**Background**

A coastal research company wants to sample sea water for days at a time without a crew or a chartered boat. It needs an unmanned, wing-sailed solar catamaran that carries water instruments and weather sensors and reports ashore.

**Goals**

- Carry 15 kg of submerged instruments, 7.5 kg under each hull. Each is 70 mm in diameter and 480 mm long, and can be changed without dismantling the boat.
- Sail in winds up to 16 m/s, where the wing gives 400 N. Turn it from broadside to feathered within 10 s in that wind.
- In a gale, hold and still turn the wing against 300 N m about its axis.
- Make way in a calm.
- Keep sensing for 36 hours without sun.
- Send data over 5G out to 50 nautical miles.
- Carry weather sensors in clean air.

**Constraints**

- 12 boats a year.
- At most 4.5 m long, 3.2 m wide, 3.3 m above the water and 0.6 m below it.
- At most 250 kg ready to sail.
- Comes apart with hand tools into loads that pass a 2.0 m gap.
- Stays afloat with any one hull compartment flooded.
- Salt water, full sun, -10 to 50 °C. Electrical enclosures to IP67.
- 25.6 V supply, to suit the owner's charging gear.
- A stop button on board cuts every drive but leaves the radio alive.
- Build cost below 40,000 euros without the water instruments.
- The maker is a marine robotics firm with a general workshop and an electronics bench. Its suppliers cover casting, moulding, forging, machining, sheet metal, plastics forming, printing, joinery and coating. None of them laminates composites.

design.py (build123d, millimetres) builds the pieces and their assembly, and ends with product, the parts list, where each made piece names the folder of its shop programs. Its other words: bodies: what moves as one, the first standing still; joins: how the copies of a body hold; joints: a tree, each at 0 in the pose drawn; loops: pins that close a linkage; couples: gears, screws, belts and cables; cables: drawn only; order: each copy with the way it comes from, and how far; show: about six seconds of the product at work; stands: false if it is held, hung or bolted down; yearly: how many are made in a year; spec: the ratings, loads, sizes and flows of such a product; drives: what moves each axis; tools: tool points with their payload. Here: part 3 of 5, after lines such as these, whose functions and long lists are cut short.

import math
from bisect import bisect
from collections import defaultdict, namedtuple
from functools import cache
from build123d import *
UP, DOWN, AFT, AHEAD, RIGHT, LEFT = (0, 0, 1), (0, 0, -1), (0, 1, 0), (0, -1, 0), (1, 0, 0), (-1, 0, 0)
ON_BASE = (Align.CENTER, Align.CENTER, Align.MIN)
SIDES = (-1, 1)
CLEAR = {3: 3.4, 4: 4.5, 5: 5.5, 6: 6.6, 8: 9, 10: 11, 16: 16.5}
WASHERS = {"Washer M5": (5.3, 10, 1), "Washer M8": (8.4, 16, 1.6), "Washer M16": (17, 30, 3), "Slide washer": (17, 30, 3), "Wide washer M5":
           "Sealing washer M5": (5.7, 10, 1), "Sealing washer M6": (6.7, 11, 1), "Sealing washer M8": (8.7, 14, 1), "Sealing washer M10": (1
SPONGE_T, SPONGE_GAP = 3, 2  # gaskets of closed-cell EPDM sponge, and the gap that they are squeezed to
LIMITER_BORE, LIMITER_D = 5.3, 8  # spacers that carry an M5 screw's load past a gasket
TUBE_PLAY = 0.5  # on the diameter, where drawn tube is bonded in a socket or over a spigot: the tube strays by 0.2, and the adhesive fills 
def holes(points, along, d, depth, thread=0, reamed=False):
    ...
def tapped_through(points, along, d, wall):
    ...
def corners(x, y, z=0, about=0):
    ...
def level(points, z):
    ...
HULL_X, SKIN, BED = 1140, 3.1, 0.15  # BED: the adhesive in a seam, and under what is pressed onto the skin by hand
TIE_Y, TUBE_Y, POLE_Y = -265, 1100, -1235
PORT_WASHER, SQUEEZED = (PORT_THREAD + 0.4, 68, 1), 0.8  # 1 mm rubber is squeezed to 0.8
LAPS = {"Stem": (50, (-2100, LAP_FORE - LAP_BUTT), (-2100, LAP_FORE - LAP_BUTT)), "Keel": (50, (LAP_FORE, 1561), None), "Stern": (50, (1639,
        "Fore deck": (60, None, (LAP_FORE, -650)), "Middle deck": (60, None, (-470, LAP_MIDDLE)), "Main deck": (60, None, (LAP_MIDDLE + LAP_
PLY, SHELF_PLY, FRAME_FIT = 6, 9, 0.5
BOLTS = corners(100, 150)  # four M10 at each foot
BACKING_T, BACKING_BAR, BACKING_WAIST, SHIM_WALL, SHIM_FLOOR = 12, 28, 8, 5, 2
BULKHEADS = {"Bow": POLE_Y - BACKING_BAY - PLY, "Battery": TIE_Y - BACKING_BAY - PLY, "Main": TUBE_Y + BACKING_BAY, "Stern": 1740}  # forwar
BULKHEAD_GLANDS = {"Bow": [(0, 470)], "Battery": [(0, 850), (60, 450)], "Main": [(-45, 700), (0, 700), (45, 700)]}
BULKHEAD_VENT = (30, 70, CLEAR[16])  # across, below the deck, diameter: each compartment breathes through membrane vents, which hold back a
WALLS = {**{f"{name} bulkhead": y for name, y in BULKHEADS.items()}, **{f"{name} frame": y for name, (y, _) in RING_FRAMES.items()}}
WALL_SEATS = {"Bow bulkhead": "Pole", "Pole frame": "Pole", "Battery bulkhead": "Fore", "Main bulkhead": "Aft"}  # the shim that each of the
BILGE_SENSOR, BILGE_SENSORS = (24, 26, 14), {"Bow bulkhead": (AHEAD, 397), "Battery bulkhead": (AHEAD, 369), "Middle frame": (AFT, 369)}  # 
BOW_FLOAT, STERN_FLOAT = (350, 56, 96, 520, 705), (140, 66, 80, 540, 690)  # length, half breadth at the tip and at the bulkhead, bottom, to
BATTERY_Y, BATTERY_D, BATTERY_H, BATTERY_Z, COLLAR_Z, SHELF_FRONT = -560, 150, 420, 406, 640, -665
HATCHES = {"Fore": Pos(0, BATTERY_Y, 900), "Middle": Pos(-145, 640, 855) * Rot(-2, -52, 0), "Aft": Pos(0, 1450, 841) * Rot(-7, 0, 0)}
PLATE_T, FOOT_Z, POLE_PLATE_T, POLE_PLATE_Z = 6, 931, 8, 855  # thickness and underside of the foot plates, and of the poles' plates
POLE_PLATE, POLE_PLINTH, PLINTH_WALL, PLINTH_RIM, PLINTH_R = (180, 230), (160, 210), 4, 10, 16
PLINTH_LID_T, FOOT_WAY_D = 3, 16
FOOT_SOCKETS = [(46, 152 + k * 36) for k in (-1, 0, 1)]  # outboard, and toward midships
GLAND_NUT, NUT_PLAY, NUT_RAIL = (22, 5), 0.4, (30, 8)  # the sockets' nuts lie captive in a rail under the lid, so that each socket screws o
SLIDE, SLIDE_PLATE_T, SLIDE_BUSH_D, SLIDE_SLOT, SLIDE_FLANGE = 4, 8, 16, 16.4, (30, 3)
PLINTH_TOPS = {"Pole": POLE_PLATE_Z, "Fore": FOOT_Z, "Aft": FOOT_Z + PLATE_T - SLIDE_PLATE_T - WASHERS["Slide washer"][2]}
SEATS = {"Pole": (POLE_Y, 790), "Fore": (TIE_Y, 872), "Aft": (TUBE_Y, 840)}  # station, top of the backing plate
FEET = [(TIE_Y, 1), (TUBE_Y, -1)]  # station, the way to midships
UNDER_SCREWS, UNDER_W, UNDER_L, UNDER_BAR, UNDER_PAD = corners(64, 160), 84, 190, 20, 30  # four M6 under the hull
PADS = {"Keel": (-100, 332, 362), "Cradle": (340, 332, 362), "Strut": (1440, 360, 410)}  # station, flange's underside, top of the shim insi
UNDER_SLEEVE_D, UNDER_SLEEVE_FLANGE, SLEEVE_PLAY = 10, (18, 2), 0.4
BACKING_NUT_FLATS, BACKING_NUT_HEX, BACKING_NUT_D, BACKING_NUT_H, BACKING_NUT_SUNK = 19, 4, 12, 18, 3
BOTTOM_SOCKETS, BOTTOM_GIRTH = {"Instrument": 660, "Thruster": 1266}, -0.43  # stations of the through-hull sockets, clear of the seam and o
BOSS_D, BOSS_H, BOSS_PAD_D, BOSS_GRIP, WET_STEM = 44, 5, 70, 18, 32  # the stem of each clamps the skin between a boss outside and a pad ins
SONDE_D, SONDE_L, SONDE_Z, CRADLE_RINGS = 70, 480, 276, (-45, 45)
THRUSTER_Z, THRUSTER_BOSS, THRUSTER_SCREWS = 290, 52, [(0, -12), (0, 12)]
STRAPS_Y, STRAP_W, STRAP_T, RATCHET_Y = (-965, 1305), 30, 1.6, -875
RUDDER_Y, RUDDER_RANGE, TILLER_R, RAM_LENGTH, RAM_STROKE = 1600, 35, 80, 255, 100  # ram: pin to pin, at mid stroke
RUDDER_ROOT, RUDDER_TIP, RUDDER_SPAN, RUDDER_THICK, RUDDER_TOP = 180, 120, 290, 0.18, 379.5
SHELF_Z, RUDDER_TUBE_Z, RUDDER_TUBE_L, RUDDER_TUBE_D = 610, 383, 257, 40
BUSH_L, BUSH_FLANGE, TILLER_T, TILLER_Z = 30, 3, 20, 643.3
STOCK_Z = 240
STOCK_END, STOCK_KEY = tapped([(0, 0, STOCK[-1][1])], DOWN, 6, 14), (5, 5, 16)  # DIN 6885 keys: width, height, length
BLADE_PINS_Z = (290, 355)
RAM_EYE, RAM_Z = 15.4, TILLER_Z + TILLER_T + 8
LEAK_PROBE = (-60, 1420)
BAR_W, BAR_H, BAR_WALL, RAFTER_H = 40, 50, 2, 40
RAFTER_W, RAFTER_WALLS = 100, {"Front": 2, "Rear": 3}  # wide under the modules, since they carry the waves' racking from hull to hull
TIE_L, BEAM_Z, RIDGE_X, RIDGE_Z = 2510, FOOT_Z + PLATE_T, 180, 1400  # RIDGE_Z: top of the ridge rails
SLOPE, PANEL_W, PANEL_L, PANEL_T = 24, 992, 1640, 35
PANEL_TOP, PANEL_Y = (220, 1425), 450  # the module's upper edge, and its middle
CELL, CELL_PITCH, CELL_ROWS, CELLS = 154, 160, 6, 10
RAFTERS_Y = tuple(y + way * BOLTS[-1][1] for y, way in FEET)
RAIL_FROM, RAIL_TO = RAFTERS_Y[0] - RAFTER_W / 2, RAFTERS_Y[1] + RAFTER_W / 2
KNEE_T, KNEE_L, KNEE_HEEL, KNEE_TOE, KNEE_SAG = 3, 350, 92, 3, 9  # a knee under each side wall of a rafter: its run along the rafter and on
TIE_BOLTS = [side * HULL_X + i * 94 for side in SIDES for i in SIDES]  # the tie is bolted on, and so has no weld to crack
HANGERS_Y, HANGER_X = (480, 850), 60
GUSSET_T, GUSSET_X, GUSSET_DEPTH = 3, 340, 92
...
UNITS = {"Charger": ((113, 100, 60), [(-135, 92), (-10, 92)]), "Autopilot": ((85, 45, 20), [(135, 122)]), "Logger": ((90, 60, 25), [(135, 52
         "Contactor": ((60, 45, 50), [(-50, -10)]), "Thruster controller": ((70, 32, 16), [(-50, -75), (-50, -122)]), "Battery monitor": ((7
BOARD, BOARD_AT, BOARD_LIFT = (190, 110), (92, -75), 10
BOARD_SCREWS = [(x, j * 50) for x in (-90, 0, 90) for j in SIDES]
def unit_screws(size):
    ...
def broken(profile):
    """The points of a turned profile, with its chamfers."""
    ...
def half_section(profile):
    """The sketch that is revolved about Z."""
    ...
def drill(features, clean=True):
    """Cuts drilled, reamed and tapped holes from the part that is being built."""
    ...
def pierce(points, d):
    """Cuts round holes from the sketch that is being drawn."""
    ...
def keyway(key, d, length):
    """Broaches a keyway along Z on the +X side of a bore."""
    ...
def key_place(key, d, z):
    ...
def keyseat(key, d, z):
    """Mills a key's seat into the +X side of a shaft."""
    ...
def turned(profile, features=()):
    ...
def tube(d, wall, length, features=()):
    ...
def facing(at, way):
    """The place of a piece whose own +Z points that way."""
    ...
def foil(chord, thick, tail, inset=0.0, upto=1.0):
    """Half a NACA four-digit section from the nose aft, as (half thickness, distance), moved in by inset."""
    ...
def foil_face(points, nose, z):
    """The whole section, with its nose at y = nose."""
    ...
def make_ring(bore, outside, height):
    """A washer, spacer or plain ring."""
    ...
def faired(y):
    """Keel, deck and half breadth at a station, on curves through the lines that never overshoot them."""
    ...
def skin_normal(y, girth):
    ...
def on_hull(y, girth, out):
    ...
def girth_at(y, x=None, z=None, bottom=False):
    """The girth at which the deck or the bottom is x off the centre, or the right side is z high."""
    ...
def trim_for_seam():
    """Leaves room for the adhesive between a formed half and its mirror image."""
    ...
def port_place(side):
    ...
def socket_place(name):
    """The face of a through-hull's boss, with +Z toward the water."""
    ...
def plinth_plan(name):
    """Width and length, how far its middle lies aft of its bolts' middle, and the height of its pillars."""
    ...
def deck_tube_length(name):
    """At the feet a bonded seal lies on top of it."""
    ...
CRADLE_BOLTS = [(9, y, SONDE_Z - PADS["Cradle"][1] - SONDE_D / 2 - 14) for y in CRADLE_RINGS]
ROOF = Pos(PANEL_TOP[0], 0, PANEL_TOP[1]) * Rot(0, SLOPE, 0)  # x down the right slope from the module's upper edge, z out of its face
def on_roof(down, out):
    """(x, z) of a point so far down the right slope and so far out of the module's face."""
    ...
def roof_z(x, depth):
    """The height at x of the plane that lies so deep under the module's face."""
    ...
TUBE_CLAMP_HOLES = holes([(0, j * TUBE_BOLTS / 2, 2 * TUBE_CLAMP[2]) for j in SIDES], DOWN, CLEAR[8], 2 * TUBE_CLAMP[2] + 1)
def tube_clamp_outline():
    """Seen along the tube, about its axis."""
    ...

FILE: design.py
@cache
def make_tube_clamp():
    width, length, height = TUBE_CLAMP
    with BuildPart() as p:
        extrude(Pos(0, 0, height) * Plane.YZ.location * tube_clamp_outline(), width / 2, both=True)
        with Locations((0, 0, height)):
            Cylinder(TUBE_D / 2, width, rotation=(0, 90, 0), mode=Mode.SUBTRACT)
            Box(width, length, TEE_SLIT, align=(Align.CENTER, Align.MIN, Align.CENTER), mode=Mode.SUBTRACT)
        drill(TUBE_CLAMP_HOLES)
    return p.part


def clamp_path():
    """Middle line of an upper clamp, from its foot to its lip, about its bolt."""
    knee, tip = on_roof(-CLAMP_SET - CLAMP_T / 2, CLAMP_T / 2), on_roof(CLAMP_LIP, CLAMP_T / 2)
    heel = knee[0] - (knee[1] - RIDGE_Z - CLAMP_T / 2) * math.tan(math.radians(SLOPE))
    return [(-14, CLAMP_T / 2), (heel - RIDGE_X, CLAMP_T / 2), *((x - RIDGE_X, z - RIDGE_Z) for x, z in (knee, tip))]


def clamp_slot():
    with BuildSketch() as s:
        SlotCenterToCenter(2 * CLAMP_SET, CLEAR[6])
    return s.sketch


@cache
def make_upper_clamp():
    with BuildPart() as p:
        with BuildSketch(Plane.XZ):
            with BuildLine():
                middle = FilletPolyline(*clamp_path(), radius=CLAMP_R + CLAMP_T / 2)
            trace(middle, CLAMP_T)
        extrude(amount=CLAMP_W / 2, both=True)
        extrude(clamp_slot(), CLAMP_T, mode=Mode.SUBTRACT)
    return p.part


def end_clamp_outline():
    """Foot, web and lip of a lower clamp, about its bolt on the rail's top."""
    rail_top, toe = BEAM_Z + BAR_H, HULL_X + BAR_W / 2 - LOWER_CLAMP_X
    at = lambda down, out: Vector(on_roof(PANEL_W + down, out)) - Vector(LOWER_CLAMP_X, rail_top)
    web = lambda down, z: (at(down, 0).X - (at(down, 0).Y - z) * math.tan(math.radians(SLOPE)), z)
    inner, outer = END_CLAMP_GAP, END_CLAMP_GAP + END_CLAMP_WEB
    coves = [at(inner, 0), Vector(web(outer, END_CLAMP_FOOT))]
    with BuildSketch() as s:
        Polygon(web(inner, 0), (toe, 0), (toe, END_CLAMP_FOOT), coves[1], at(outer, END_CLAMP_LIP), at(-CLAMP_LIP, END_CLAMP_LIP), at(-CLAMP_LIP, 0), coves[0], align=None)
        fillet([s.vertices().sort_by_distance(corner)[0] for corner in (*coves, at(outer, END_CLAMP_LIP))], END_CLAMP_R)
    return s.sketch


@cache
def make_lower_clamp():
    with BuildPart() as p:
        extrude(Plane.XZ * end_clamp_outline(), CLAMP_W / 2, both=True)
        extrude(clamp_slot(), END_CLAMP_FOOT, mode=Mode.SUBTRACT)
    return p.part


@cache
def make_module_frame():
    with BuildPart() as p:
        Box(PANEL_W, PANEL_L, PANEL_T, align=(Align.CENTER, Align.CENTER, Align.MAX))
        chamfer(p.edges().group_by(Axis.Z)[-1], 1.4)
        for rim, top, depth in ((11, 0, 1.5), (2, -1.5, 4), (9, -5.5, 1.5), (2, -7, PANEL_T - 9), (35, 2 - PANEL_T, 2)):
            with Locations((0, 0, top)):
                Box(PANEL_W - 2 * rim, PANEL_L - 2 * rim, depth, align=(Align.CENTER, Align.CENTER, Align.MAX), mode=Mode.SUBTRACT)
        drill(holes([at for y in RAFTERS_Y for at in corners(PANEL_W - 2 * MODULE_BOLT, 2 * (y - PANEL_Y), -PANEL_T)], UP, CLEAR[6], 3))
    return p.part


@cache
def make_module_laminate():
    with BuildPart() as p:
        Box(PANEL_W - 7, PANEL_L - 7, 4, align=ON_BASE)
    return p.part


@cache
def make_cell_string():
    with BuildPart() as p:
        with BuildSketch():
            with GridLocations(0, CELL + 3, 1, CELLS):
                Rectangle(CELL, CELL)
            with GridLocations(CELL / 2, 0, 2, 1):
                Rectangle(4, CELL * CELLS)
        extrude(amount=0.5)
    return p.part


@cache
def make_junction_box():
    with BuildPart() as p:
        Box(90, 110, 22, align=(Align.CENTER, Align.CENTER, Align.MAX))
        fillet(p.edges().filter_by(Axis.Z), 8)
    return p.part


@cache
def make_deck_plate():
    width, start, end = DECK_PLATE
    with BuildPart() as p:
        with BuildSketch():
            with Locations((0, (start + end) / 2)):
                RectangleRounded(width, end - start, 12)
            with Locations((0, 680)):
                RectangleRounded(240, 290, 20, mode=Mode.SUBTRACT)
            with Locations(*[(i * 94, 325) for i in SIDES]):
                RectangleRounded(64, 220, 20, mode=Mode.SUBTRACT)
            with Locations(*[(i * 78, 955) for i in SIDES]):
                RectangleRounded(84, 130, 20, mode=Mode.SUBTRACT)
            pierce([(i * HANGER_X, y) for i in SIDES for y in HANGERS_Y], CLEAR[8])
            pierce([(x, ROUTER_Y + y) for x, y in ROUTER_SCREWS], CLEAR[5])
            pierce(POSTS.values(), CLEAR[16])
        extrude(amount=DECK_PLATE_T)
    return p.part


# ======== Sail drive
def gear_outline(module, teeth, backlash):
    """Involute teeth of 20 degrees, one of them on +X."""
    pitch = module * teeth / 2
    base, tip, root = pitch * math.cos(math.atan(FLANK)), pitch + module, pitch - 1.25 * module
    involute = lambda r: math.tan(math.acos(min(base / r, 1))) - math.acos(min(base / r, 1))
    half = lambda r: math.pi / 2 / teeth - backlash / 2 / pitch + involute(pitch) - involute(r)
    polar = lambda r, a: Vector(r * math.cos(a), r * math.sin(a))
    radii, step, edges = [root + (tip - root) * k / 5 for k in range(6)], 2 * math.pi / teeth, []
    for at in (k * step for k in range(teeth)):
        rise, fall = [polar(r, at - half(r)) for r in radii], [polar(r, at + half(r)) for r in reversed(radii)]
        edges += [Edge.make_spline(rise), Edge.make_line(rise[-1], fall[0]), Edge.make_spline(fall), Edge.make_line(fall[-1], polar(root, at + step - half(root)))]
    return Face(Wire(edges))

SPUR_BACKLASH = 0.08


def wheel_outline(up):
    """The wheel's teeth, one of them on +X, so far above the worm's axis: each gap is what the worm's hob sweeps there as the two roll on each other."""
    reach, step = WORM_TIP + MODULE / 4, math.tau / WHEEL_TEETH
    across = lambda rho: WORM_X - math.sqrt(rho ** 2 - up ** 2)
    root, tip = across(reach), min(across(WORM_D / 2 - MODULE), WHEEL_D / 2)

    def flank(r, way):
        turns = []
        for rho in (reach - k / 20 for k in range(round(20 * (reach - WORM_ROOT)))):
            x, y = across(rho), way * (LEAD / 4 - (rho - WORM_D / 2) * FLANK) + LEAD * math.asin(up / rho) / math.tau
            turns += [j * (math.acos(x / r) - math.sqrt(r * r - x * x) / WHEEL_PITCH_R) + y / WHEEL_PITCH_R for j in SIDES if x <= r]
        return r, way * max(way * turn for turn in turns)
    flanks, edges = [[flank(root + (tip - root) * k / 5, way) for k in range(6)][::way] for way in SIDES], []
    for at in ((k + 0.5) * step for k in range(WHEEL_TEETH)):
        fall, rise, following = ([Vector(r * math.cos(a + turn), r * math.sin(a + turn), WHEEL_MIDDLE + up) for r, turn in side] for side, a in zip((*flanks, flanks[0]), (at, at, at + step)))
        edges += [Edge.make_spline(fall, parameters=list(range(6))), Edge.make_line(fall[-1], rise[0]), Edge.make_spline(rise, parameters=list(range(6))), Edge.make_line(rise[-1], following[0])]
    return Face(Wire(edges))


@cache
def make_worm_wheel():
    with BuildPart() as p:
        loft([wheel_outline(k * WHEEL_FACE / 8) for k in range(-4, 5)], clean=False)
        Cylinder(WHEEL_RIM_D / 2, WHEEL_HUB, align=ON_BASE, mode=Mode.SUBTRACT)
        revolve(half_section(WHEEL_CENTRE), Axis.Z, clean=False)
        keyway(WHEEL_KEY, 45, WHEEL_HUB)
        drill(WHEEL_HOLES, clean=False)
    return p.part


@cache
def make_worm():
    flare = lambda r: LEAD / 4 + WORM_SLACK / 2 + (r - WORM_D / 2) * FLANK
    groove = half_section([(r, j * flare(r)) for r, j in ((WORM_ROOT, -1), (WORM_TIP + 0.5, -1), (WORM_TIP + 0.5, 1), (WORM_ROOT, 1))])
    turn = Solid.sweep(groove, Edge.make_helix(LEAD, LEAD, WORM_D / 2), is_frenet=True)
    with BuildPart() as p:
        revolve(half_section(WORM), Axis.Z)
        drill(holes([(-WORM_HUB_D / 2, 0, WORM_PIN_Y)], RIGHT, WORM_PIN[0], WORM_HUB_D + 1))
        for k in range(-4, 4):
            add(Pos(0, 0, k * LEAD) * turn, mode=Mode.SUBTRACT, clean=False)
    return p.part


@cache
def make_worm_shaft():
    with BuildPart() as p:
        revolve(half_section(WORM_SHAFT), Axis.Z)
        keyseat(SPUR_KEY, SPUR_BORE, SPUR_Y + SPUR_FACE / 2 - WORM_Y)
        drill(WORM_END + WORM_PIN_HOLE + HAND_KEY_HOLE)
        with BuildSketch():
            RegularPolygon(HAND_KEY / 2 + 0.05, 6, major_radius=False)
        extrude(amount=HAND_KEY_DEPTH, mode=Mode.SUBTRACT)
    return p.part


@cache
def make_spur_gear():
    with BuildPart() as p:
        extrude(gear_outline(SPUR_MODULE, SPUR_TEETH, SPUR_BACKLASH), SPUR_FACE, dir=UP)
        revolve(half_section([(0, 0), *reversed(broken(SPUR_BLANK)[:2]), *reversed(broken(SPUR_BLANK)[-2:]), (0, SPUR_FACE)]), Axis.Z, mode=Mode.SUBTRACT)
        keyway(SPUR_KEY, SPUR_BORE, SPUR_FACE)
    return p.part


@cache
def make_output_shaft():
    with BuildPart() as p:
        revolve(half_section(OUTPUT_SHAFT), Axis.Z)
        for seat in SHAFT_KEYS:
            keyseat(*seat)
        drill(SHAFT_ENDS)
    return p.part


@cache
def make_magnet_plug():
    return turned(MAGNET_PLUG, MAGNET_SEAT)


@cache
def make_mast_hub():
    with BuildPart() as p:
        revolve(half_section(HUB), Axis.Z)
        keyway(*SHAFT_KEYS[1][:2], HUB_H)
        drill(HUB_HOLES)
    return p.part


@cache
def make_bearing_seat():
    return turned(SEAT, SEAT_HOLES)


@cache
def make_encoder_cap():
    return turned(ENCODER_CAP, ENCODER_CAP_HOLES + ENCODER_CAP_GLAND)


@cache
def make_wheel_spacer():
    return turned(SPACER)


@cache
def make_sleeve():
    return turned(SLEEVE, SLEEVE_HOLES)


@cache
def make_gland_ring():
    return turned(GLAND_RING, GLAND_RING_HOLES)


@cache
def make_carrier():
    return turned(CARRIER)


@cache
def make_thrust_collar():
    return turned(THRUST_COLLAR)


def make_hub_washer():
    return make_ring(*HUB_WASHER)


def case_outline():
    with BuildSketch() as s:
        Circle(CASE_R)
        Rectangle(CASE_X, 2 * CASE_R, align=(Align.MIN, Align.CENTER))
    return s.sketch


@cache
def make_drive_case():
    with BuildPart() as p:
        extrude(Pos(0, 0, CASE_RELIEF) * case_outline(), CASE_H - CASE_RELIEF)
        Cylinder(CASE_BOSS_D / 2, CASE_RELIEF, align=ON_BASE)
        with Locations((0, 0, CASE_FLOOR)):
            Cylinder(WHEEL_ROOM, CASE_H, align=ON_BASE, mode=Mode.SUBTRACT)
        Cylinder(SEAT_D / 2, CASE_FLOOR, align=ON_BASE, mode=Mode.SUBTRACT)
        with Locations((WORM_X, 0, WORM_Z - CASE_Z)):
            Cylinder(WORM_BORE / 2, 2 * CASE_R, rotation=(90, 0, 0), mode=Mode.SUBTRACT)
        drill(CASE_HOLES + CASE_DOWEL_HOLES)
    return p.part


def lid_outline():
    wing = RIDGE_X + BAR_W / 2 - 2
    half = [(wing, CASE_R + 2), (wing, -152), (110, -152), (110, LID_NOSE)]
    with BuildSketch() as s:
        Polygon(*reversed(half), *[(-x, y) for x, y in half], align=None)
        fillet(s.vertices(), 12)
        pierce(DRIVE_BOLTS, CLEAR[8])
    return s.sketch


@cache
def make_drive_plate():
    with BuildPart() as p:
        extrude(lid_outline(), LID_T)
        Cylinder(LID_PILOT / 2, LID_T, align=ON_BASE, mode=Mode.SUBTRACT)
        drill(LID_HOLES)
    return p.part


def gear_case_outline():
    with BuildSketch() as s:
        with Locations((WORM_X - sum(GEAR_CASE_X) / 2, 0)):
            RectangleRounded(GEAR_CASE_X[1] - GEAR_CASE_X[0], END_H, 7)
    return s.sketch


def cover_outline(hole):
    with BuildSketch() as s:
        RectangleRounded(END_H, END_H, 7)
        pierce(COVER_SCREWS, hole)
    return s.sketch


@cache
def make_worm_cover():
    with BuildPart() as p:
        extrude(cover_outline(CLEAR[5]), END_T)
        drill(COVER_PORT)
    return p.part


@cache
def make_bearing_plate():
    with BuildPart() as p:
        with BuildSketch():
            add(gear_case_outline())
            pierce(GEAR_CASE_SCREWS + GEAR_CASE_DOWELS, CLEAR[5])
            pierce([(0, 0)], 17)
        extrude(amount=END_T)
    return p.part


@cache
def make_gear_case():
    with BuildPart() as p:
        extrude(gear_case_outline(), GEAR_CASE_L)
        with Locations((0, 0, 0), (WORM_X - MOTOR_X, 0, 0)):
            Cylinder(GEAR_ROOM, GEAR_CASE_L - 8, align=ON_BASE, mode=Mode.SUBTRACT)
        with Locations((WORM_X - MOTOR_X, 0, 0)):
            Cylinder(MOTOR_PILOT / 2 + 0.02, GEAR_CASE_L, align=ON_BASE, mode=Mode.SUBTRACT)
        drill(GEAR_CASE_HOLES)
    return p.part


@cache
def make_motor_cover():
    with BuildPart() as p:
        extrude(cover_outline(LIMITER_D + 0.3), COVER_WALL)
        Cylinder(MOTOR_D / 2 + 4, COVER_L, align=ON_BASE)
        fillet(p.edges().group_by(Axis.Z)[-1], 5)
        Cylinder(MOTOR_D / 2 + 1, COVER_L - COVER_WALL, align=ON_BASE, mode=Mode.SUBTRACT)
        Cylinder(CLEAR[16] / 2, COVER_L, align=ON_BASE, mode=Mode.SUBTRACT)
    return p.part


@cache
def make_motor_gasket():
    with BuildPart() as p:
        extrude(cover_outline(LIMITER_D), SPONGE_T)
        Cylinder(MOTOR_D / 2 + 0.2, SPONGE_T, align=ON_BASE, mode=Mode.SUBTRACT)
    return p.part


@cache
def make_sail_motor():
    """Planetary head and motor along +Z from the mounting face."""
    with BuildPart() as p:
        revolve(half_section([(7.55, -3), (MOTOR_PILOT / 2, -3), (MOTOR_PILOT / 2, 0), (MOTOR_D / 2, 0), (MOTOR_D / 2, 78), (24, 78), (24, 81), (MOTOR_D / 2, 81), (MOTOR_D / 2, MOTOR_L, 3), (0, MOTOR_L), (0, 20.1), (7.55, 20.1)]), Axis.Z)
        with PolarLocations(20, 4, 45):
            Cylinder(2.5, 11, align=ON_BASE, mode=Mode.SUBTRACT)
    return p.part


@cache
def make_motor_shaft():
    seat, end = SPUR_Y + SPUR_FACE - MOTOR_Y, SPUR_Y + 0.3 - MOTOR_Y
    with BuildPart() as p:
        revolve(half_section([(2.5, end), (5.99, end, 0.5), (5.99, seat), (7.5, seat), (7.5, 20), (0, 20), (0, end + 12), (2.5, end + 12)]), Axis.Z)
        keyseat(SPUR_KEY, SPUR_BORE, seat - SPUR_FACE / 2)
    return p.part


@cache
def make_encoder_board():
    with BuildPart() as p:
        with BuildSketch():
            Circle(ENCODER_BOARD_D / 2)
            pierce(ENCODER_SCREWS, 3.2)
        extrude(amount=BOARD_T)
    return p.part


# ======== Wing
def chord_at(z):
    return FOOT_CHORD + (HEAD_CHORD - FOOT_CHORD) * (z - WING_FOOT) / (WING_HEAD - WING_FOOT)


def skin_curve(z, inset):
    """The right side of the wing's section from the nose to the round trailing edge, so far inside its outer face."""
    points = foil(chord_at(z), WING_THICK, WING_TAIL, inset, 1 - WING_TAIL / chord_at(z))
    both = [(-x, y) for x, y in points[3:0:-1]] + points
    curve = Edge.make_spline([(x, y - NOSE, z) for x, y in both], parameters=list(range(len(both))))
    side = Edge.make_spline([(x, y - NOSE, z) for x, y in points], [(2 * points[1][0] - points[2][0] / 2, 0, 0), tuple(curve.geom_adaptor().DN(len(both) - 1, 1).Coord())], parameters=list(range(len(points))), scale=False)
    end, way = side @ 1, side % 1
    return [side, Edge.make_tangent_arc(end, way, (0, end.Y + end.X * (1 + way.X) / way.Y, z))]


def skin_section(z, wall):
    outer, inner = skin_curve(z, WING_SKIN - wall), skin_curve(z, WING_SKIN)
    return Face(Wire([*outer, Edge.make_line(outer[1] @ 1, inner[1] @ 1), *reversed(inner), Edge.make_line(inner[0] @ 0, outer[0] @ 0)]))


@cache
def make_wing_skin(tier, side):
    with BuildPart() as p:
        loft([Pos(0, 0, -TIERS[tier][0]) * skin_section(z, SKIN_WALLS[tier][1]) for z in TIERS[tier]], ruled=True, clean=False)
        trim_for_seam()
        if side < 0:
            mirror(about=Plane.YZ, mode=Mode.REPLACE)
    return p.part


def nose_section(z, inset):
    """The front of the wing's section, so far inside its outer face."""
    return foil_face(foil(chord_at(z), WING_THICK, WING_TAIL, inset, 0.04), -NOSE, z)


@cache
def make_nose_strip():
    with BuildPart() as p:
        for inset, mode in ((WING_SKIN + BED, Mode.ADD), (2 * WING_SKIN + BED, Mode.SUBTRACT)):
            loft([Pos(0, NOSE, -WING_FOOT) * nose_section(z, inset) for z in (WING_FOOT, WING_HEAD)], ruled=True, mode=mode)
        split(bisect_by=Plane.XZ.offset(-NOSE_LAP), keep=Keep.TOP)
    return p.part


TAIL_RAKE = math.atan((FOOT_CHORD - HEAD_CHORD) / (WING_HEAD - WING_FOOT))
TAIL_L = (WING_HEAD - WING_FOOT) / math.cos(TAIL_RAKE)
TAIL_SECTION = [(i * (WING_TAIL + TAIL_SLOPE * s - WING_SKIN - BED), -s * math.cos(TAIL_RAKE)) for i, s in zip((-1, -1, 1, 1), (*TAIL_STRIP, *reversed(TAIL_STRIP)))]


@cache
def make_tail_strip():
    """A wedge along the trailing edge, which is its Z; its ends are cut level."""
    with BuildPart() as p:
        with BuildSketch():
            Polygon(*TAIL_SECTION, align=None)
        extrude(amount=2 * TAIL_L, both=True)
        for z, keep in ((0, Keep.TOP), (TAIL_L, Keep.BOTTOM)):
            split(bisect_by=Plane((0, 0, z), z_dir=(0, math.sin(TAIL_RAKE), math.cos(TAIL_RAKE))), keep=keep)
    return p.part


def rib_windows(points, pad, web):
    """The triangles of a truss ahead of the mast and behind it, in a section with those points."""
    chord = points[-1][1] + TAIL_STRIP[1]
    half = lambda y: next(a[0] + (b[0] - a[0]) * (y + NOSE - a[1]) / (b[1] - a[1]) for a, b in zip(points, points[1:]) if b[1] > y + NOSE) - web / 2
    with BuildSketch() as s:
        for way, share in zip(SIDES, RIB_TRUSS):
            start, end = way * (pad - web / 2), share * chord - NOSE
            stations = [start, *(start + (end - start) * k / RIB_BAYS for k in range(RIB_BAYS + 1)), end]
            nodes = [((-1) ** k * half(y), y) for k, y in enumerate(stations)]
            for corners_ in zip(nodes, nodes[1:], nodes[2:]):
                add(offset(Face(Wire.make_polygon(corners_)), -web / 2, mode=Mode.PRIVATE))
        fillet(s.vertices(), 3)
    return s.sketch


@cache
def make_rib(name):
    z, thickness, mast = RIBS[name]
    chord = chord_at(z + thickness)
    points = foil(chord, WING_THICK, WING_TAIL, WING_SKIN + 0.1, 1 - TAIL_STRIP[1] / chord)
    with BuildPart() as p:
        with BuildSketch():
            add(foil_face(points, -NOSE, 0))
            add(Pos(0, -NOSE) * Face(Wire.make_rect(100, 2 * (NOSE_LAP + BED))) - Pos(0, 0, -z - thickness) * nose_section(z + thickness, 2 * (WING_SKIN + BED)), mode=Mode.SUBTRACT)
            if mast:
                pierce([(0, 0)], mast)
            if "rib" in name:
                add(rib_windows(points, ROOT_PAD_R if name == "Root rib" else mast / 2 + RIB_PAD, RIB_WEBS[thickness]), mode=Mode.SUBTRACT)
            pierce(MAST_SCREWS if name == "Root rib" else (), ROOT_PIN_D)
        extrude(amount=thickness, dir=UP)
    return p.part


@cache
def make_mast_foot():
    return turned(MAST_FOOT, MAST_FOOT_HOLES)


@cache
def make_mast():
    return tube(MAST_D, MAST_WALL, MAST_TOP - MAST_Z, MAST_HOLES)


# ======== Poles and instruments
@cache
def make_pole_plate():
    with BuildPart() as p:
        with BuildSketch():
            RectangleRounded(*POLE_PLATE, 14)
            pierce(BOLTS, CLEAR[10])
            pierce([(0, 0)], SOCKET_D + 0.2)
        extrude(amount=POLE_PLATE_T)
    return p.part


@cache
def make_pole_tab():
    with BuildPart() as p:
        with BuildSketch() as s:
            Rectangle(*POLE_TAB[:2], align=(Align.CENTER, Align.MIN))
            fillet(s.vertices().group_by(Axis.Y)[-1], 12)
            pierce(POLE_SOCKETS, CABLE_HOLE)
        extrude(amount=POLE_TAB[2])
    return p.part


@cache
def make_pole_socket():
    return turned(SOCKET, SOCKET_HOLES)


@cache
def make_pole_bung():
    with BuildPart() as p:
        Cylinder(POLE_BUNG_D / 2, POLE_BUNG_L, align=ON_BASE)
    return p.part


@cache
def make_left_pole():
    return tube(POLE_D, TUBE_WALL, POLE_TOPS[0] - POLE_Z, POLE_HOLES + ARM_POLE_HOLES)


@cache
def make_right_pole():
    return tube(POLE_D, TUBE_WALL, POLE_TOPS[1] - POLE_Z, POLE_HOLES)


@cache
def make_arm():
    return tube(ARM_D, TUBE_WALL, ARM_END - ARM_FROM, ARM_HOLES)


@cache
def make_upright():
    return tube(ARM_D, TUBE_WALL, UPRIGHT_L)


@cache
def make_mount(name):
    return turned(mount_profile(*MOUNTS[name]), MOUNT_HOLLOWS.get(name, ()))


def tee_outline(name):
    bore, _, reach = TEES[name]
    with BuildSketch() as s:
        Circle(bore / 2 + TEE_WALL)
        Rectangle(bore / 2 + TEE_EAR, TEE_EAR_W, align=(Align.MAX, Align.CENTER))
        if reach:
            Rectangle(bore / 2 + reach, TEE_BRANCH, align=(Align.MIN, Align.CENTER))
        fillet([v for v in s.vertices() if abs(math.hypot(v.X, v.Y) - bore / 2 - TEE_WALL) < 0.01 and abs(v.Y) > 1], 6.5)
    return s.sketch


def tee_screws(name):
    bore, length, _ = TEES[name]
    return [(-bore / 2 - TEE_EAR + 6, TEE_EAR_W / 2, length / 2 + j * (length / 2 - 12)) for j in SIDES]


def tee_holes(name):
    """The clamp screws, and the branch's socket with its cable way."""
    bore, length, reach = TEES[name]
    mouth = [(bore / 2 + reach, 0, length / 2)] if reach else []
    return (holes(tee_screws(name), AHEAD, CLEAR[5], (TEE_EAR_W - TEE_SLIT) / 2) + tapped_through(tee_screws(name), AHEAD, 5, TEE_EAR_W),
            holes(mouth, LEFT, ARM_D + TUBE_PLAY, reach - TEE_WALL) + holes(mouth, LEFT, CABLE_HOLE, reach + 3))


@cache
def make_tee(name):
    bore, length, _ = TEES[name]
    with BuildPart() as p:
        extrude(tee_outline(name), length)
        Cylinder(bore / 2, length, align=ON_BASE, mode=Mode.SUBTRACT)
        Box(bore + TEE_EAR, TEE_SLIT, length, align=(Align.MAX, Align.CENTER, Align.MIN), mode=Mode.SUBTRACT)
        for feature in sum(tee_holes(name), []):
            drill([feature])
    return p.part


@cache
def make_tube_plug():
    return turned(TUBE_PLUG)


HEAD_SOCKET = [(0, MOUNT_L + 3), (MOUNT_D / 2, MOUNT_L + 3), (MOUNT_D / 2, 0)]


@cache
def make_weather_station():
    shield = [point for k in range(4) for point in ((46, 44 + 13 * k), (56, 44 + 13 * k), (54, 52 + 13 * k), (46, 55 + 13 * k))]
    with BuildPart() as p:
        revolve(half_section([*HEAD_SOCKET, (22, 0), (22, 34), *shield, (40, 104), (44, 112), (68, 128), (70, 142), (56, 146), (0, 148)]), Axis.Z)
        revolve(half_section([(0, 198), (66, 198), (71, 203), (68, 212), (30, 228), (26, 246), (18, 251), (0, 251)]), Axis.Z)
        with Locations((0, 0, 140)), PolarLocations(58, 4, 25):
            Cylinder(4, 60, align=ON_BASE)
        with Locations((0, 0, 144)), PolarLocations(34, 4, 70):
            Cone(10, 6, 22, align=ON_BASE)
    return p.part


@cache
def make_positioning_aerial():
    with BuildPart() as p:
        with BuildSketch(Plane.XZ):
            with BuildLine():
                Polyline((0, 128), *HEAD_SOCKET, (18, 0), (21, 54), (44, 64))
                Spline((44, 64), (56, 88), (42, 116), (0, 128), tangents=[(1, 0.7), (-1, 0)])
            make_face()
        revolve(axis=Axis.Z)
    return p.part


@cache
def make_compass():
    with BuildPart() as p:
        revolve(half_section([*HEAD_SOCKET, (45, 0), (45, 52), (0, 52)]), Axis.Z)
        fillet(p.edges().group_by(Axis.Z)[-1], 14)
    return p.part


@cache
def make_radome():
    with BuildPart() as p:
        with BuildSketch(Plane.XZ):
            with BuildLine():
                Polyline((0, 186), *HEAD_SOCKET, (40, 0), (62, 14), (62, 24), (55, 54), (48, 60), (30, 158))
                TangentArc((30, 158), (0, 186), tangent=(-18, 98))
            make_face()
        revolve(axis=Axis.Z)
    return p.part


# ======== Ridge equipment
def foot_flange(screws, width):
    with BuildSketch() as s:
        SlotCenterPoint((0, 0), screws[1], width)
        pierce(screws, CLEAR[5])
    return s.sketch


@cache
def make_camera():
    with BuildPart() as p:
        extrude(foot_flange(CAMERA_SCREWS, 22), 5)
        with BuildSketch(Plane.XZ):
            with BuildLine():
                Polyline((0, 152), (0, 0), (34, 0), (36, 40))
                Spline((36, 40), (44, 85), (34, 125), (10, 140))
                Polyline((10, 140), (9, 152), (0, 152))
            make_face()
        revolve(axis=Axis.Z)
        with Locations((0, -34, 92)):
            Box(100, 30, 100, align=(Align.CENTER, Align.MAX, Align.CENTER), mode=Mode.SUBTRACT)
    return p.part


@cache
def make_camera_window():
    with BuildPart() as p:
        with BuildSketch():
            Ellipse(24, 37)
        extrude(amount=10)
        fillet(p.edges().group_by(Axis.Z)[-1], 6)
    return p.part


@cache
def make_stop_housing():
    with BuildPart() as p:
        extrude(foot_flange(STOP_SCREWS, 16), 5)
        Cylinder(17, 34, align=ON_BASE)
    return p.part


@cache
def make_stop_head():
    return turned([(0, 0), (11, 0), (11, 8), (20, 10), (20, 17), (14, 22), (0, 23)])


@cache
def make_router():
    with BuildPart() as p:
        Box(*ROUTER, align=ON_BASE)
        fillet(p.edges().filter_by(Axis.Y).group_by(Axis.Z)[-1], 14)
        with Locations(*ROUTER_SCREWS):
            Cylinder(2.5, 10, align=ON_BASE, mode=Mode.SUBTRACT)
    return p.part


STUD = [(0, -12), (8, -12), (8, 0)]  # M16 x 1.5, with the cable through it
POST_PROFILES = {"Light sensor": [*STUD, (16, 0), (16, 6), (11, 8), (11, 46), (28, 50), (30, 78), (18, 82), (12, 94), (0, 97)],
                 "Lamp": [*STUD, (16, 0), (16, 6), (9, 8), (9, 84), (29, 88), (29, 108), (26, 110), (26, 146), (18, 156), (0, 157)],
                 "Whip aerial": [*STUD, (22, 0), (22, 12), (9, 40), (3, 48), (3, 140), (5.5, 144), (5.5, 176), (2.5, 180), (2.5, 296), (4.5, 300), (4.5, 314), (0, 316)],
                 "Bow camera": [*STUD, (19, 0), (21, 4), (21, 40), (18, 44), (14, 44), (13, 40), (0, 42)]}


def make_post(name):
    return turned(POST_PROFILES[name])


# ======== Control box
BOX_BEND = BOX_R + BOX_T

def box_walls():
    """Each wall of the box: its frame at the foot of its outer face (x along it, y up it, z out), its length, and its holes (x, y, d)."""
    hangers = [(*at, 2 * ROOF_BOSS[-2][0] + 0.2) for at in ROOF_BOSSES]
    rear = [*((-y, z, CLEAR[16]) for y, z in REAR_GLANDS.values()), *((-y, z, 22) for y, z in ISOLATORS.values()), *((-y - dy, z + dz, CLEAR[4]) for y, z in ISOLATORS.values() for dy, dz in ISOLATOR_SCREWS)]
    wall = lambda out, reach: Plane(Vector(out) * (reach / 2), x_dir=Vector(UP).cross(Vector(out)), z_dir=out)
    return [(wall(RIGHT, BOX_L), BOX_H, [(y, z, CLEAR[16]) for y, z in FRONT_GLANDS.values()]), (wall(LEFT, BOX_L), BOX_H, rear), (wall(AFT, BOX_H), BOX_L, hangers), (wall(AHEAD, BOX_H), BOX_L, [])]


def wall_outline(length, features):
    """A wall above its bend, widened past the corner relief to meet its neighbours."""
    half = [(length / 2 - BOX_BEND - 1, BOX_BEND), (length / 2 - BOX_BEND - 1, BOX_BEND + 2), (length / 2 - BOX_T - 0.2, BOX_BEND + 2), (length / 2 - BOX_T - 0.2, BOX_DEPTH)]
    with BuildSketch() as s:
        Polygon(*half, *[(-x, y) for x, y in reversed(half)], align=None)
        for x, y, d in features:
            pierce([(x, y)], d)
    return s.sketch


def box_floor():
    with BuildSketch() as s:
        Rectangle(BOX_L - 2 * BOX_BEND, BOX_H - 2 * BOX_BEND - 2)
        Rectangle(BOX_L - 2 * BOX_BEND - 2, BOX_H - 2 * BOX_BEND)
        pierce(TRAY_STUDS, 5)
    return s.sketch


@cache
def make_box_shell():
    """The four open corners are filled by their seal welds, which are dressed round before the powder coat."""
    with BuildPart() as p:
        extrude(box_floor(), BOX_T)
        for wall, length, features in box_walls():
            extrude(wall * wall_outline(length, features), -BOX_T)
            foot = Plane(wall.origin + wall.y_dir * BOX_BEND, x_dir=wall.x_dir, z_dir=-wall.y_dir) * Pos(0, -BOX_T / 2) * Face(Wire.make_rect(length - 2 * BOX_BEND - 2, BOX_T))
            revolve(foot, Axis(wall.origin + (wall.y_dir - wall.z_dir) * BOX_BEND, wall.x_dir), 90)
    return p.part


@cache
def make_roof_boss():
    return turned(ROOF_BOSS, ROOF_BOSS_HOLE)


def door_outline(opening, hole):
    with BuildSketch() as s:
        RectangleRounded(BOX_L, BOX_H, 2)
        if opening:
            RectangleRounded(BOX_L - 2 * FRAME_W, BOX_H - 2 * FRAME_W, 4, mode=Mode.SUBTRACT)
        pierce(DOOR_SCREWS if hole else (), hole)
    return s.sketch


FRAME_HOLES = tapped_through(level(DOOR_SCREWS, FRAME_T), DOWN, 5, FRAME_T)


@cache
def make_door_frame():
    with BuildPart() as p:
        extrude(door_outline(True, 0), FRAME_T)
        drill(FRAME_HOLES)
    return p.part


@cache
def make_door_gasket():
    with BuildPart() as p:
        extrude(door_outline(True, LIMITER_D), SPONGE_T)
    return p.part


@cache
def make_door():
    with BuildPart() as p:
        extrude(door_outline(False, CLEAR[5]), DOOR_T)
    return p.part


TRAY_SCREWS = [(at[0] + x, at[1] + y) for size, places in UNITS.values() for at in places for x, y in unit_screws(size)]
TRAY_STANDOFFS = [(BOARD_AT[0] + x, BOARD_AT[1] + y) for x, y in BOARD_SCREWS]


@cache
def make_tray():
    with BuildPart() as p:
        with BuildSketch():
            RectangleRounded(*TRAY, 8)
            pierce(TRAY_STUDS, CLEAR[5])
            pierce(TRAY_SCREWS, CLEAR[4])
            pierce(TRAY_STANDOFFS, 4.2)
            with Locations(*[(BOARD_AT[0] + i * 45, BOARD_AT[1]) for i in SIDES]), GridLocations(14, 14, 5, 5):
                Circle(4.5, mode=Mode.SUBTRACT)
            for (length, width, _), spots in (UNITS[name] for name in ("Fuse block", "Logger", "Autopilot")):
                with Locations(*spots):
                    RectangleRounded(length - 30, width - 12, 6, mode=Mode.SUBTRACT)
        extrude(amount=BOX_T)
    return p.part


@cache
def make_unit(length, width, height):
    """A bought electrical unit, with a terminal ledge along its lower side."""
    with BuildPart() as p:
        Box(length, width, height, align=ON_BASE)
        fillet(p.edges().filter_by(Axis.Z), 4)
        with Locations((0, -width / 2, height)):
            Box(length - 12, 24, height / 2, mode=Mode.SUBTRACT)
        with Locations(*unit_screws((length, width))):
            Cylinder(2, 8, align=ON_BASE, mode=Mode.SUBTRACT)
    return p.part


@cache
def make_isolator():
    """Its key stands out through the wall along +Z."""
    with BuildPart() as p:
        Box(56, 50, 40, align=(Align.CENTER, Align.CENTER, Align.MAX))
        Cylinder(10.8, 12, align=ON_BASE)
        Box(20, 6, 30, align=ON_BASE)
        with Locations(*ISOLATOR_SCREWS):
            Cylinder(2, 8, align=(Align.CENTER, Align.CENTER, Align.MAX), mode=Mode.SUBTRACT)
    return p.part


@cache
def make_drive_board():
    with BuildPart() as p:
        with BuildSketch():
            Rectangle(*BOARD)
            pierce(BOARD_SCREWS, 3.2)
        extrude(amount=BOARD_T)
    return p.part


# ======== Where each copy stands, what joins it, and when it goes in
PLACES, BODIES, JOINS, ORDER = defaultdict(list), defaultdict(list, frame=[]), [], []
FLIP = Rot(180, 0, 0)
SAIL = Rot(0, 0, SAIL_ANGLE)
HANDS = {-1: "left", 1: "right"}


class Group:
    """A sub-assembly. Places and ways are given in its own frame."""

    def __init__(self, name, frame=Pos(), body="frame"):
        self.name, self.frame, self.body, self.steps = name, frame, body, []

    def place(self, piece, spots, body=None):
        spots = spots if isinstance(spots, list) else [spots]
        names = [f"{piece}-{len(PLACES[piece]) + k + 1}" for k in range(len(spots))]
        PLACES[piece] += [self.frame * spot for spot in spots]
        BODIES[body or self.body] += names
        return names

    def put(self, names, way=None, travel=0, **how):
        if way:
            how.update({"from": [round(v, 5) for v in Plane(self.frame * facing((0, 0, 0), way)).z_dir], "travel": travel})
        self.steps.append({"put": names, **how})
        return names

    def fit(self, piece, spots, way=None, travel=0, body=None, **how):
        return self.put(self.place(piece, spots, body), way, travel, **how)

    def drive(self, piece, points, way, travel=20, body=None):
        """Pieces that go in along their own axis, from the side that it points to."""
        return self.fit(piece, [facing(p, way) for p in points], way, travel, body)

    def washers(self, name, points, way, travel, body=None):
        """Gives the points on top of them."""
        self.drive(name, points, way, travel, body)
        return shifted(points, way, WASHERS[name][2])

    def screws(self, d, length, points, way, body=None, washer=None):
        if washer:
            points = self.washers(f"{washer} M{d}", points, way, 5, body)
        return self.drive(f"Screw M{d}x{length}", points, way, length + 2, body)

    def bolts(self, d, length, points, way, grip, room=2, washer=None, under_nut=None):
        self.screws(d, length, points, way, washer=washer)
        points, way = shifted(points, way, -grip), -Vector(way)
        if under_nut:
            points = self.washers(f"{under_nut} M{d}", points, way, length - grip + room)
        self.drive(f"Nut M{d}", points, way, length - grip + room)

    def glands(self, pieces, way, seal="Gland seal", wall=None, room=12, stem=15):
        """Glands, plugs and vents, by name, on their rubber washers; behind a plain wall, their nuts."""
        points = sum(pieces.values(), [])
        self.drive(seal, shifted(points, way, (SQUEEZED - 1) / 2), way, 5)
        for piece, spots in pieces.items():
            self.drive(piece, shifted(spots, way, SQUEEZED), way, stem + 2)
        if wall:
            self.drive("Gland nut", shifted(points, way, -wall), -Vector(way), room)

    def bearing(self, name, spot, way, travel, inner):
        rings = self.place(f"{name} inner", spot, inner) + self.place(f"{name} outer", spot, "frame")
        return self.put(rings, way, travel)

    def mount(self, group, way=None, travel=0, **how):
        ORDER.append({"group": group.name, "steps": group.steps})
        self.put([f"@{group.name}"], way, travel, **how)


def join(kind, these, those):
    JOINS.extend([a, b, kind] for a in these for b in those)


def seal(these, those):
    join("glue", these, those)


def shifted(points, way, by):
    return [Vector(p) + Vector(way) * by for p in points]


def moved(points, place):
    return [(place * Pos(*p)).position for p in points]


def upright(y, z=0):
    """The place of a flat piece that stands across the boat, with its rear face at y."""
    return Plane((0, y, z), x_dir=RIGHT, z_dir=AHEAD).location


def foot_place(side, y, way, z, thickness):
    """A foot plate or a plinth's lid about its hull's centreline, turned over where that brings the sockets outboard."""
    return Pos(0, y, z + thickness / 2) * Plane((0, 0, 0), x_dir=(side, 0, 0), z_dir=(0, 0, side * way)).location * Pos(0, 0, -thickness / 2)


def steering(side):
    hand = HANDS[side]
    g, rudder, post_at = Group(f"{hand} steering", Pos(side * HULL_X, 0, 0)), f"{hand} rudder", (TILLER_R, RUDDER_Y - RAM_LENGTH)
    on_stock, tube_top, tiller_top = (lambda z: Pos(0, RUDDER_Y, z)), RUDDER_TUBE_Z + RUDDER_TUBE_L, TILLER_Z + TILLER_T
    shelf = g.fit("Steering shelf", Pos(0, 0, SHELF_Z))
    trunk = g.fit("Rudder tube", on_stock(RUDDER_TUBE_Z), DOWN, 40)
    collar = g.fit("Rudder collar", on_stock(RUDDER_TUBE_Z), DOWN, 45)
    join("glue", trunk, shelf + collar)
    join("press", g.fit("Stock seal", on_stock(tube_top - BUSH_L - 7.2), UP, 45), trunk)
    join("press", g.fit("Rudder bush", on_stock(tube_top), UP, 35) + g.fit("Rudder bush", on_stock(RUDDER_TUBE_Z) * FLIP, DOWN, 35), trunk)
    stock = g.fit("Rudder stock", on_stock(STOCK_Z), DOWN, 300, rudder)
    g.fit("Key 5x5x16", on_stock(0) * key_place(STOCK_KEY, 16, TILLER_Z + TILLER_T / 2).location, RIGHT, 8, rudder)
    g.fit("Tiller", on_stock(TILLER_Z), UP, 25, rudder)
    g.screws(6, 12, [(0, RUDDER_Y, tiller_top)], UP, rudder, "Wide washer")
    g.fit("Ram post", Pos(*post_at, SHELF_Z + SHELF_PLY), UP, 10)
    g.screws(8, 25, [(*post_at, SHELF_Z)], DOWN, washer="Washer")
    g.put(g.place("Ram body", Pos(*post_at, RAM_Z), f"{hand} ram") + g.place("Ram rod", Pos(TILLER_R, RUDDER_Y, RAM_Z), f"{hand} rod"), UP, 30)
    g.drive("Shoulder screw", [(*post_at, tiller_top)], UP, 30)
    g.drive("Shoulder screw", [(TILLER_R, RUDDER_Y, tiller_top)], UP, 30, rudder)
    join("glue", g.fit("Leak probe", Pos(*LEAK_PROBE, SHELF_Z + SHELF_PLY), UP, 210), shelf)
    return g, shelf, collar, stock


def thruster(side):
    g, (y, z, _) = Group(f"{HANDS[side]} thruster", Pos(side * HULL_X, 0, 0)), PADS["Strut"]
    spot = Plane((0, y, THRUSTER_Z), x_dir=LEFT, z_dir=AFT).location
    strut = g.fit("Strut", Pos(0, y, z))
    g.put(g.place("Thruster", spot) + g.place("Propeller", spot, f"{HANDS[side]} propeller"), DOWN, 20)
    g.screws(4, 16, [(0, y + at, THRUSTER_Z + THRUSTER_BOSS + 10) for _, at in THRUSTER_SCREWS], UP)
    return g, strut


def sensor_place(wall):
    way, z = BILGE_SENSORS[wall]
    return Plane((0, WALLS[wall] + PLY * (way == AFT), z), x_dir=Vector(UP).cross(Vector(way)), z_dir=way).location


def skeleton(g, side):
    """Walls and fittings are set up on the laps in a jig. Gives the laps, what is filleted to the skin, what is bedded on it, the shims by name, and the rudder stock."""
    laps = g.fit("Keel lap", Pos()) + g.fit("Stern lap", Pos(), AFT, 20)
    walls = {name: g.fit(name, upright(y + PLY), UP, 40) for name, y in WALLS.items()}
    # Each faces its hatch; ram, probe and thruster unplug at the main bulkhead
    g.glands({"Long gland": [(x, BULKHEADS["Bow"] + PLY, z) for x, z in BULKHEAD_GLANDS["Bow"]]}, AFT, wall=PLY)
    g.glands({"Long gland": [(x, BULKHEADS["Battery"], z) for x, z in BULKHEAD_GLANDS["Battery"]]}, AHEAD, wall=PLY)
    spots = [(x, BULKHEADS["Main"] + PLY, z) for x, z in BULKHEAD_GLANDS["Main"]]
    g.glands({"Bulkhead plug": spots[::2], "Thruster plug": spots[1:2]}, AFT, wall=PLY)
    g.glands({"Long breather": [(BULKHEAD_VENT[0], y + PLY, faired(y)[1] - BULKHEAD_VENT[1]) for y in BULKHEADS.values()]}, AFT, wall=PLY)
    for wall, (way, _) in BILGE_SENSORS.items():
        join("glue", g.fit("Bilge sensor", sensor_place(wall), way, 20), walls[wall])
    join("glue", g.fit("Bow float", Pos(0, BULKHEADS["Bow"], BOW_FLOAT[3]) * Rot(0, 0, 180), RIGHT, 220), walls["Bow bulkhead"])
    join("glue", g.fit("Stern float", Pos(0, BULKHEADS["Stern"] + PLY, STERN_FLOAT[3]), RIGHT, 200), walls["Stern bulkhead"])
    seat, collar = g.fit("Battery seat", Pos(0, BATTERY_Y, BATTERY_Z), UP, 60), g.fit("Battery collar", Pos(0, 0, COLLAR_Z), RIGHT, 360)
    join("glue", collar, walls["Battery bulkhead"])
    shims = {}
    for name, (y, _, z) in PADS.items():
        shims[name] = g.fit("Strut shim" if name == "Strut" else "Keel shim", Pos(0, y, z), UP, 30)
        join("glue", g.fit("Backing nut", [Pos(x, y + along, z - BACKING_NUT_SUNK) * Rot(0, 0, 30) for x, along, _ in UNDER_SCREWS], UP, 20), shims[name])
    gear, shelf, trunk, stock = steering(side)
    g.mount(gear, LEFT, 320)
    laps += g.fit("Stem lap", Pos(), AHEAD, 20) + [g.fit(f"{name} lap", Pos(), UP, 20)[0] for name in LAPS if "deck" in name]
    for name, (y, z) in SEATS.items():
        # The fore shim and its backing come from the side, and slide ahead over the battery's gland
        way_in = lambda drop: {"path": [[0, 30, 0], [0, 0, -drop], [280, 0, 0]]} if name == "Fore" else {"way": DOWN, "travel": drop}
        shims[name] = g.fit(f"{name} shim", Pos(0, y, z), **way_in(30))
        join("glue", shims[name], g.fit("Deck backing", Pos(0, y, z - BACKING_T), **way_in(15)))
    for wall, name in WALL_SEATS.items():
        join("glue", shims[name], walls[wall])
    return laps, sum(walls.values(), collar + shelf), sum(shims.values(), seat + trunk), shims, stock


def through_hull(g, name, shell):
    spot = socket_place(name)
    out = Plane(spot).z_dir
    join("glue", g.fit(f"{name} boss", spot, out, 10) + g.fit(f"{name} pad", spot, -out, 10), shell)
    g.glands({"Wet plug": [spot.position]}, out, stem=WET_STEM)
    g.drive("Nut M16", g.washers("Washer M16", [spot.position - out * BOSS_GRIP], -out, 18), -out, 15)


def plinth(g, side, name):
    """Gives the plinth; at the feet it comes with its lid and sockets."""
    (y, _), (_, shift, z) = SEATS[name], plinth_plan(name)
    if name == "Pole":
        seat = g.fit("Pole plinth", Pos(0, y, z), UP, 80)
        join("glue", g.fit("Pole gasket", Pos(0, y, z - SPONGE_GAP), UP, 10), seat)
        return seat
    top, way = Group(f"{HANDS[side]} {name.lower()} plinth", g.frame), dict(FEET)[y]
    seat = top.fit(f"{name} plinth", Pos(0, y, z))
    spots = [(side * x, y + way * along, PLINTH_TOPS[name]) for x, along in FOOT_SOCKETS]
    top.fit("Captive nut", [Pos(*at) * Rot(0, 0, 30) for at in level(spots, z - GLAND_NUT[1])], UP, 10)
    join("glue", top.fit("Plinth lid", foot_place(side, y, way, z, PLINTH_LID_T), UP, 10), seat)
    top.glands({"Power plug": spots[:1], "Bulkhead plug": spots[1:2], "Breather": spots[2:]} if name == "Fore" else {"Thruster plug": spots[:1], "Bulkhead plug": spots[1:]}, UP)
    g.mount(top, UP, 80)
    return seat


def hull(side):
    g = Group(f"{HANDS[side]} hull", Pos(side * HULL_X, 0, 0))
    laps, filleted, bedded, shims, stock = skeleton(g, side)
    first = g.fit("Left shell", Pos(), LEFT, 200)
    for name in BOTTOM_SOCKETS:
        through_hull(g, name, first)
    beds, fillets = g.fit("Shim beds", Pos(), in_place="poured"), g.fit("Wall fillets", Pos(), in_place="poured")
    second = g.fit("Right shell", Pos(), RIGHT, 200)
    join("glue", first, second)
    join("glue", laps + beds + fillets, first + second)
    join("glue", bedded, beds)
    join("glue", filleted, fillets)
    for way, shell in zip(SIDES, (first, second)):
        port, out = port_place(way), Plane(port_place(way)).z_dir
        join("glue", g.fit("Port ring", port, out, 15), shell)
        g.fit("Port washer", port * Pos(0, 0, 5 - (1 - SQUEEZED) / 2), out, 5)
        g.fit("Port plug", port * Pos(0, 0, 5 + SQUEEZED), out, 20)
    for name, spot in HATCHES.items():
        out = Plane(spot).z_dir
        seat = g.fit(f"{name} hatch seat", spot, out, 40)
        join("glue", seat, first if name == "Middle" else first + second)
        if name == "Fore":
            g.fit("Battery", Pos(0, BATTERY_Y, BATTERY_Z), UP, 500)
            pad = g.fit("Battery pad", Pos(0, BATTERY_Y, BATTERY_Z + BATTERY_H), UP, 80)
        frame, lid = g.place("Hatch frame", spot), g.place("Hatch lid", spot)
        join("glue", g.put(frame + lid + g.place("Hatch seal", spot * Pos(0, 0, -1.2)), out, 40)[:1], seat)
        join("glue", pad if name == "Fore" else [], lid)
    potted = []
    for name, (y, z) in SEATS.items():
        potted += shims[name] + plinth(g, side, name) + g.drive(f"{name} deck tube", moved(BOLTS, Pos(0, y, z)), UP, deck_tube_length(name) + 5)
    join("glue", potted, g.fit("Tube potting", Pos(), in_place="poured"))
    for name in ("Fore", "Aft"):
        g.washers("Sealing washer M10", moved(level(BOLTS, deck_tube_length(name)), Pos(0, *SEATS[name])), UP, 5)
    flanges = {}
    for name, (y, z, _) in PADS.items():
        if name == "Strut":
            pod, flanges[name] = thruster(side)
            g.mount(pod, DOWN, 40)
        else:
            flanges[name] = g.fit(name, Pos(0, y, z), DOWN, 40)
        spots = moved(UNDER_SCREWS, Pos(0, y, z))
        seal(flanges[name], first + second)
        seal(g.drive("Strut sleeve" if name == "Strut" else "Keel sleeve", spots, DOWN, 50), flanges[name] + shims[name])
        g.screws(6, 60 if name == "Strut" else 40, shifted(spots, DOWN, UNDER_SLEEVE_FLANGE[1]), DOWN, washer="Sealing washer")
    y, z, _ = PADS["Cradle"]
    join("clamp", flanges["Cradle"], g.fit("Sonde" if side < 0 else "Nutrient analyser", facing((0, y - SONDE_L / 2, SONDE_Z), AFT), AFT, 320))
    g.bolts(5, 30, moved(CRADLE_BOLTS, Pos(0, y, z)), RIGHT, 2 * CRADLE_BOLTS[0][0], washer="Washer", under_nut="Washer")
    rudder = f"{HANDS[side]} rudder"
    join("glue", g.fit("Rudder blade", Pos(0, RUDDER_Y, RUDDER_TOP), DOWN, 150, rudder), stock)
    join("press", g.drive("Grooved pin", [(-14, RUDDER_Y, z) for z in BLADE_PINS_Z], RIGHT, 35, rudder), stock)
    girth = girth_at(RATCHET_Y, 0)
    ratchet = Plane(on_hull(RATCHET_Y, girth, SKIN + 3 * BED + 2 * STRAP_T), x_dir=RIGHT, z_dir=Vector(0, *tuple(skin_normal(RATCHET_Y, girth))[1:])).location
    straps = g.fit("Fore strap", Pos(), in_place="tied") + g.fit("Aft strap", Pos(), in_place="tied")
    join("tie", straps, first + second)
    lashing = g.fit("Left deck strap", Pos(), in_place="tied") + g.fit("Right deck strap", Pos(), in_place="tied")
    join("sew", lashing, straps[:1])
    g.fit("Ratchet", ratchet, UP, 20)
    if side > 0:
        join("tie", straps[1:], g.fit("Fender", Pos(), RIGHT, 60))
    return g


def bridge():
    """TIG welded in a jig; the seams round the crush tubes are dressed flush. Tie and rear tube are bolted on after anodising."""
    g, ridge = Group("bridge"), RIDGE_Z - BAR_H
    ends = g.fit("Cross piece", [Pos(0, y, ridge) for y in (RAIL_FROM + BAR_W / 2, RAIL_TO - BAR_W / 2)])
    rails, rafters = [], {}
    for side in SIDES:
        half_turn = Rot(0, 0, 90 - side * 90)
        web = lambda x, y: Pos(side * x, y, BEAM_Z) * half_turn * upright(KNEE_T / 2)
        rails += g.fit("Ridge rail", Pos(side * RIDGE_X, RAIL_FROM, ridge), UP, 60)
        rafters[side] = [g.fit(f"{name} rafter", Pos(side * RAFTER_X, y, roof_z(RAFTER_X, PANEL_T + RAFTER_H / 2)) * half_turn * Rot(0, SLOPE, 0), UP, 60)[0] for name, y in zip(RAFTER_WALLS, RAFTERS_Y)]
        rail_ = g.fit("Deck rail", Pos(side * HULL_X, RAIL_FROM + KNEE_T, BEAM_Z + BAR_H / 2) * Rot(0, 90 - side * 90, 0) * Pos(0, 0, -BAR_H / 2), UP, 60)
        join("weld", rails[-1:] + rail_, rafters[side])
        for (y, way), middle, rafter, (plate, thickness) in zip(FEET, RAFTERS_Y, rafters[side], (("Foot plate", PLATE_T), ("Sliding plate", SLIDE_PLATE_T))):
            webs = g.fit("Knee", [web(HULL_X - BAR_W / 2, middle + j * (RAFTER_W / 2 - KNEE_T)) for j in SIDES], DOWN, 20) + g.fit("Rail end", web(HULL_X, middle - way * (RAFTER_W - KNEE_T) / 2), (0, -way, 0), 10)
            foot = g.fit(plate, Pos(side * HULL_X, 0, 0) * foot_place(side, y, way, BEAM_Z - thickness, thickness), DOWN, 20)
            join("weld", webs, [rafter] + foot)
            join("weld", rail_, foot + webs[-1:])
        join("weld", g.fit("Rail tube M6", [Pos(side * LOWER_CLAMP_X, y, BEAM_Z) for y in LOWER_CLAMPS_Y], UP, 55), rail_)
        join("weld", g.fit("Rail tube M6", [Pos(side * RIDGE_X, y, ridge) for y in UPPER_CLAMPS_Y], UP, 55) + g.fit("Rail tube M8", [Pos(x, y, ridge) for x, y in DRIVE_BOLTS if x * side > 0], UP, 55), rails[-1:])
        for y, rafter in zip(RAFTERS_Y, rafters[side]):
            spot = Pos(0, y, 0) * half_turn * ROOF * Pos(MODULE_BOLT, 0, -PANEL_T - RAFTER_H)
            join("weld", g.fit("Rafter tube", spot, Plane(spot).z_dir, 45), [rafter])
    join("weld", ends, rails)
    for y in HANGERS_Y:
        join("weld", g.fit("Hanger", Pos(0, y, ridge), UP, 60), rails + g.fit("Rail tube M8", [Pos(i * HANGER_X, y, ridge) for i in SIDES], UP, 55))
    for k, (y, way) in enumerate(((RAIL_FROM, AHEAD), (RAIL_TO + GUSSET_T, AFT))):
        join("weld", g.fit("Gusset", upright(y, RIDGE_Z), way, 10), rails + [rafters[side][k] for side in SIDES])
    tie = g.fit("Tie", Pos(0, TIE_Y, BEAM_Z), UP, 60)
    join("glue", g.fit("Tie tube", [Pos(x, TIE_Y, BEAM_Z) for x in TIE_BOLTS], UP, 55), tie)
    g.bolts(8, 70, [(x, TIE_Y, BEAM_Z + BAR_H) for x in TIE_BOLTS], UP, BAR_H + PLATE_T, washer="Washer")
    for side in SIDES:
        join("press", g.fit("Tie cap", Plane((side * TIE_L / 2, TIE_Y, BEAM_Z + BAR_H / 2), x_dir=AFT, z_dir=(side, 0, 0)).location, (side, 0, 0), 16), tie)
    clamps, height = [side * (HULL_X + TUBE_CLAMP_X) for side in SIDES], TUBE_CLAMP[2]
    strut = g.fit("Rear tube", facing((-TUBE_L / 2, TUBE_Y, BEAM_Z + height), RIGHT), UP, 30)
    for side, x in zip(SIDES, clamps):
        join("clamp", g.fit("Tube clamp", Pos(x, TUBE_Y, BEAM_Z), (side, 0, 0), 45), strut)
        join("press", g.drive("End cap", [(side * TUBE_L / 2, TUBE_Y, BEAM_Z + height)], (side, 0, 0), 16), strut)
    g.bolts(8, 70, [(x, TUBE_Y + j * TUBE_BOLTS / 2, BEAM_Z + 2 * height) for x in clamps for j in SIDES], UP, 2 * height + SLIDE_PLATE_T)
    return g


def along_worm(y, way=AFT, x=WORM_X, turn=0):
    return Plane((x, y, WORM_Z), x_dir=LEFT, z_dir=way).location * Rot(0, 0, turn)


WORM_TURN = -WHEEL_TEETH * SAIL_ANGLE


def worm_carrier(g, side):
    """Collar and thrust bearing slip onto the shaft, and the carrier over them and the ball bearing."""
    way = (0, side, 0)
    out = lambda y: along_worm(side * y, way)
    g.fit("Thrust collar", out(THRUST_Y - THRUST_COLLAR_T), way, 80, "worm")
    g.put(g.place("Thrust ring inner", out(THRUST_Y), "worm") + g.place("Thrust ring outer", out(THRUST_Y + 4.6)), way, 80)
    g.fit("Carrier", out(CARRIER_Y), way, 80)


def worm_spindle():
    g = Group("worm spindle", along_worm(0, turn=WORM_TURN), "worm")
    shaft = g.fit("Worm shaft", Pos(0, 0, WORM_Y))
    g.fit("Worm", Pos(), DOWN, WORM_THREAD / 2 - WORM_Y + 5)
    join("press", g.drive("Worm pin", [(-WORM_PIN[1] / 2, 0, WORM_PIN_Y)], RIGHT, WORM_PIN[1] + 5), shaft)
    join("press", g.bearing("Worm bearing", Pos(0, 0, WORM_BEARING_Y), UP, 80, "worm")[:1], shaft)
    return g, shaft
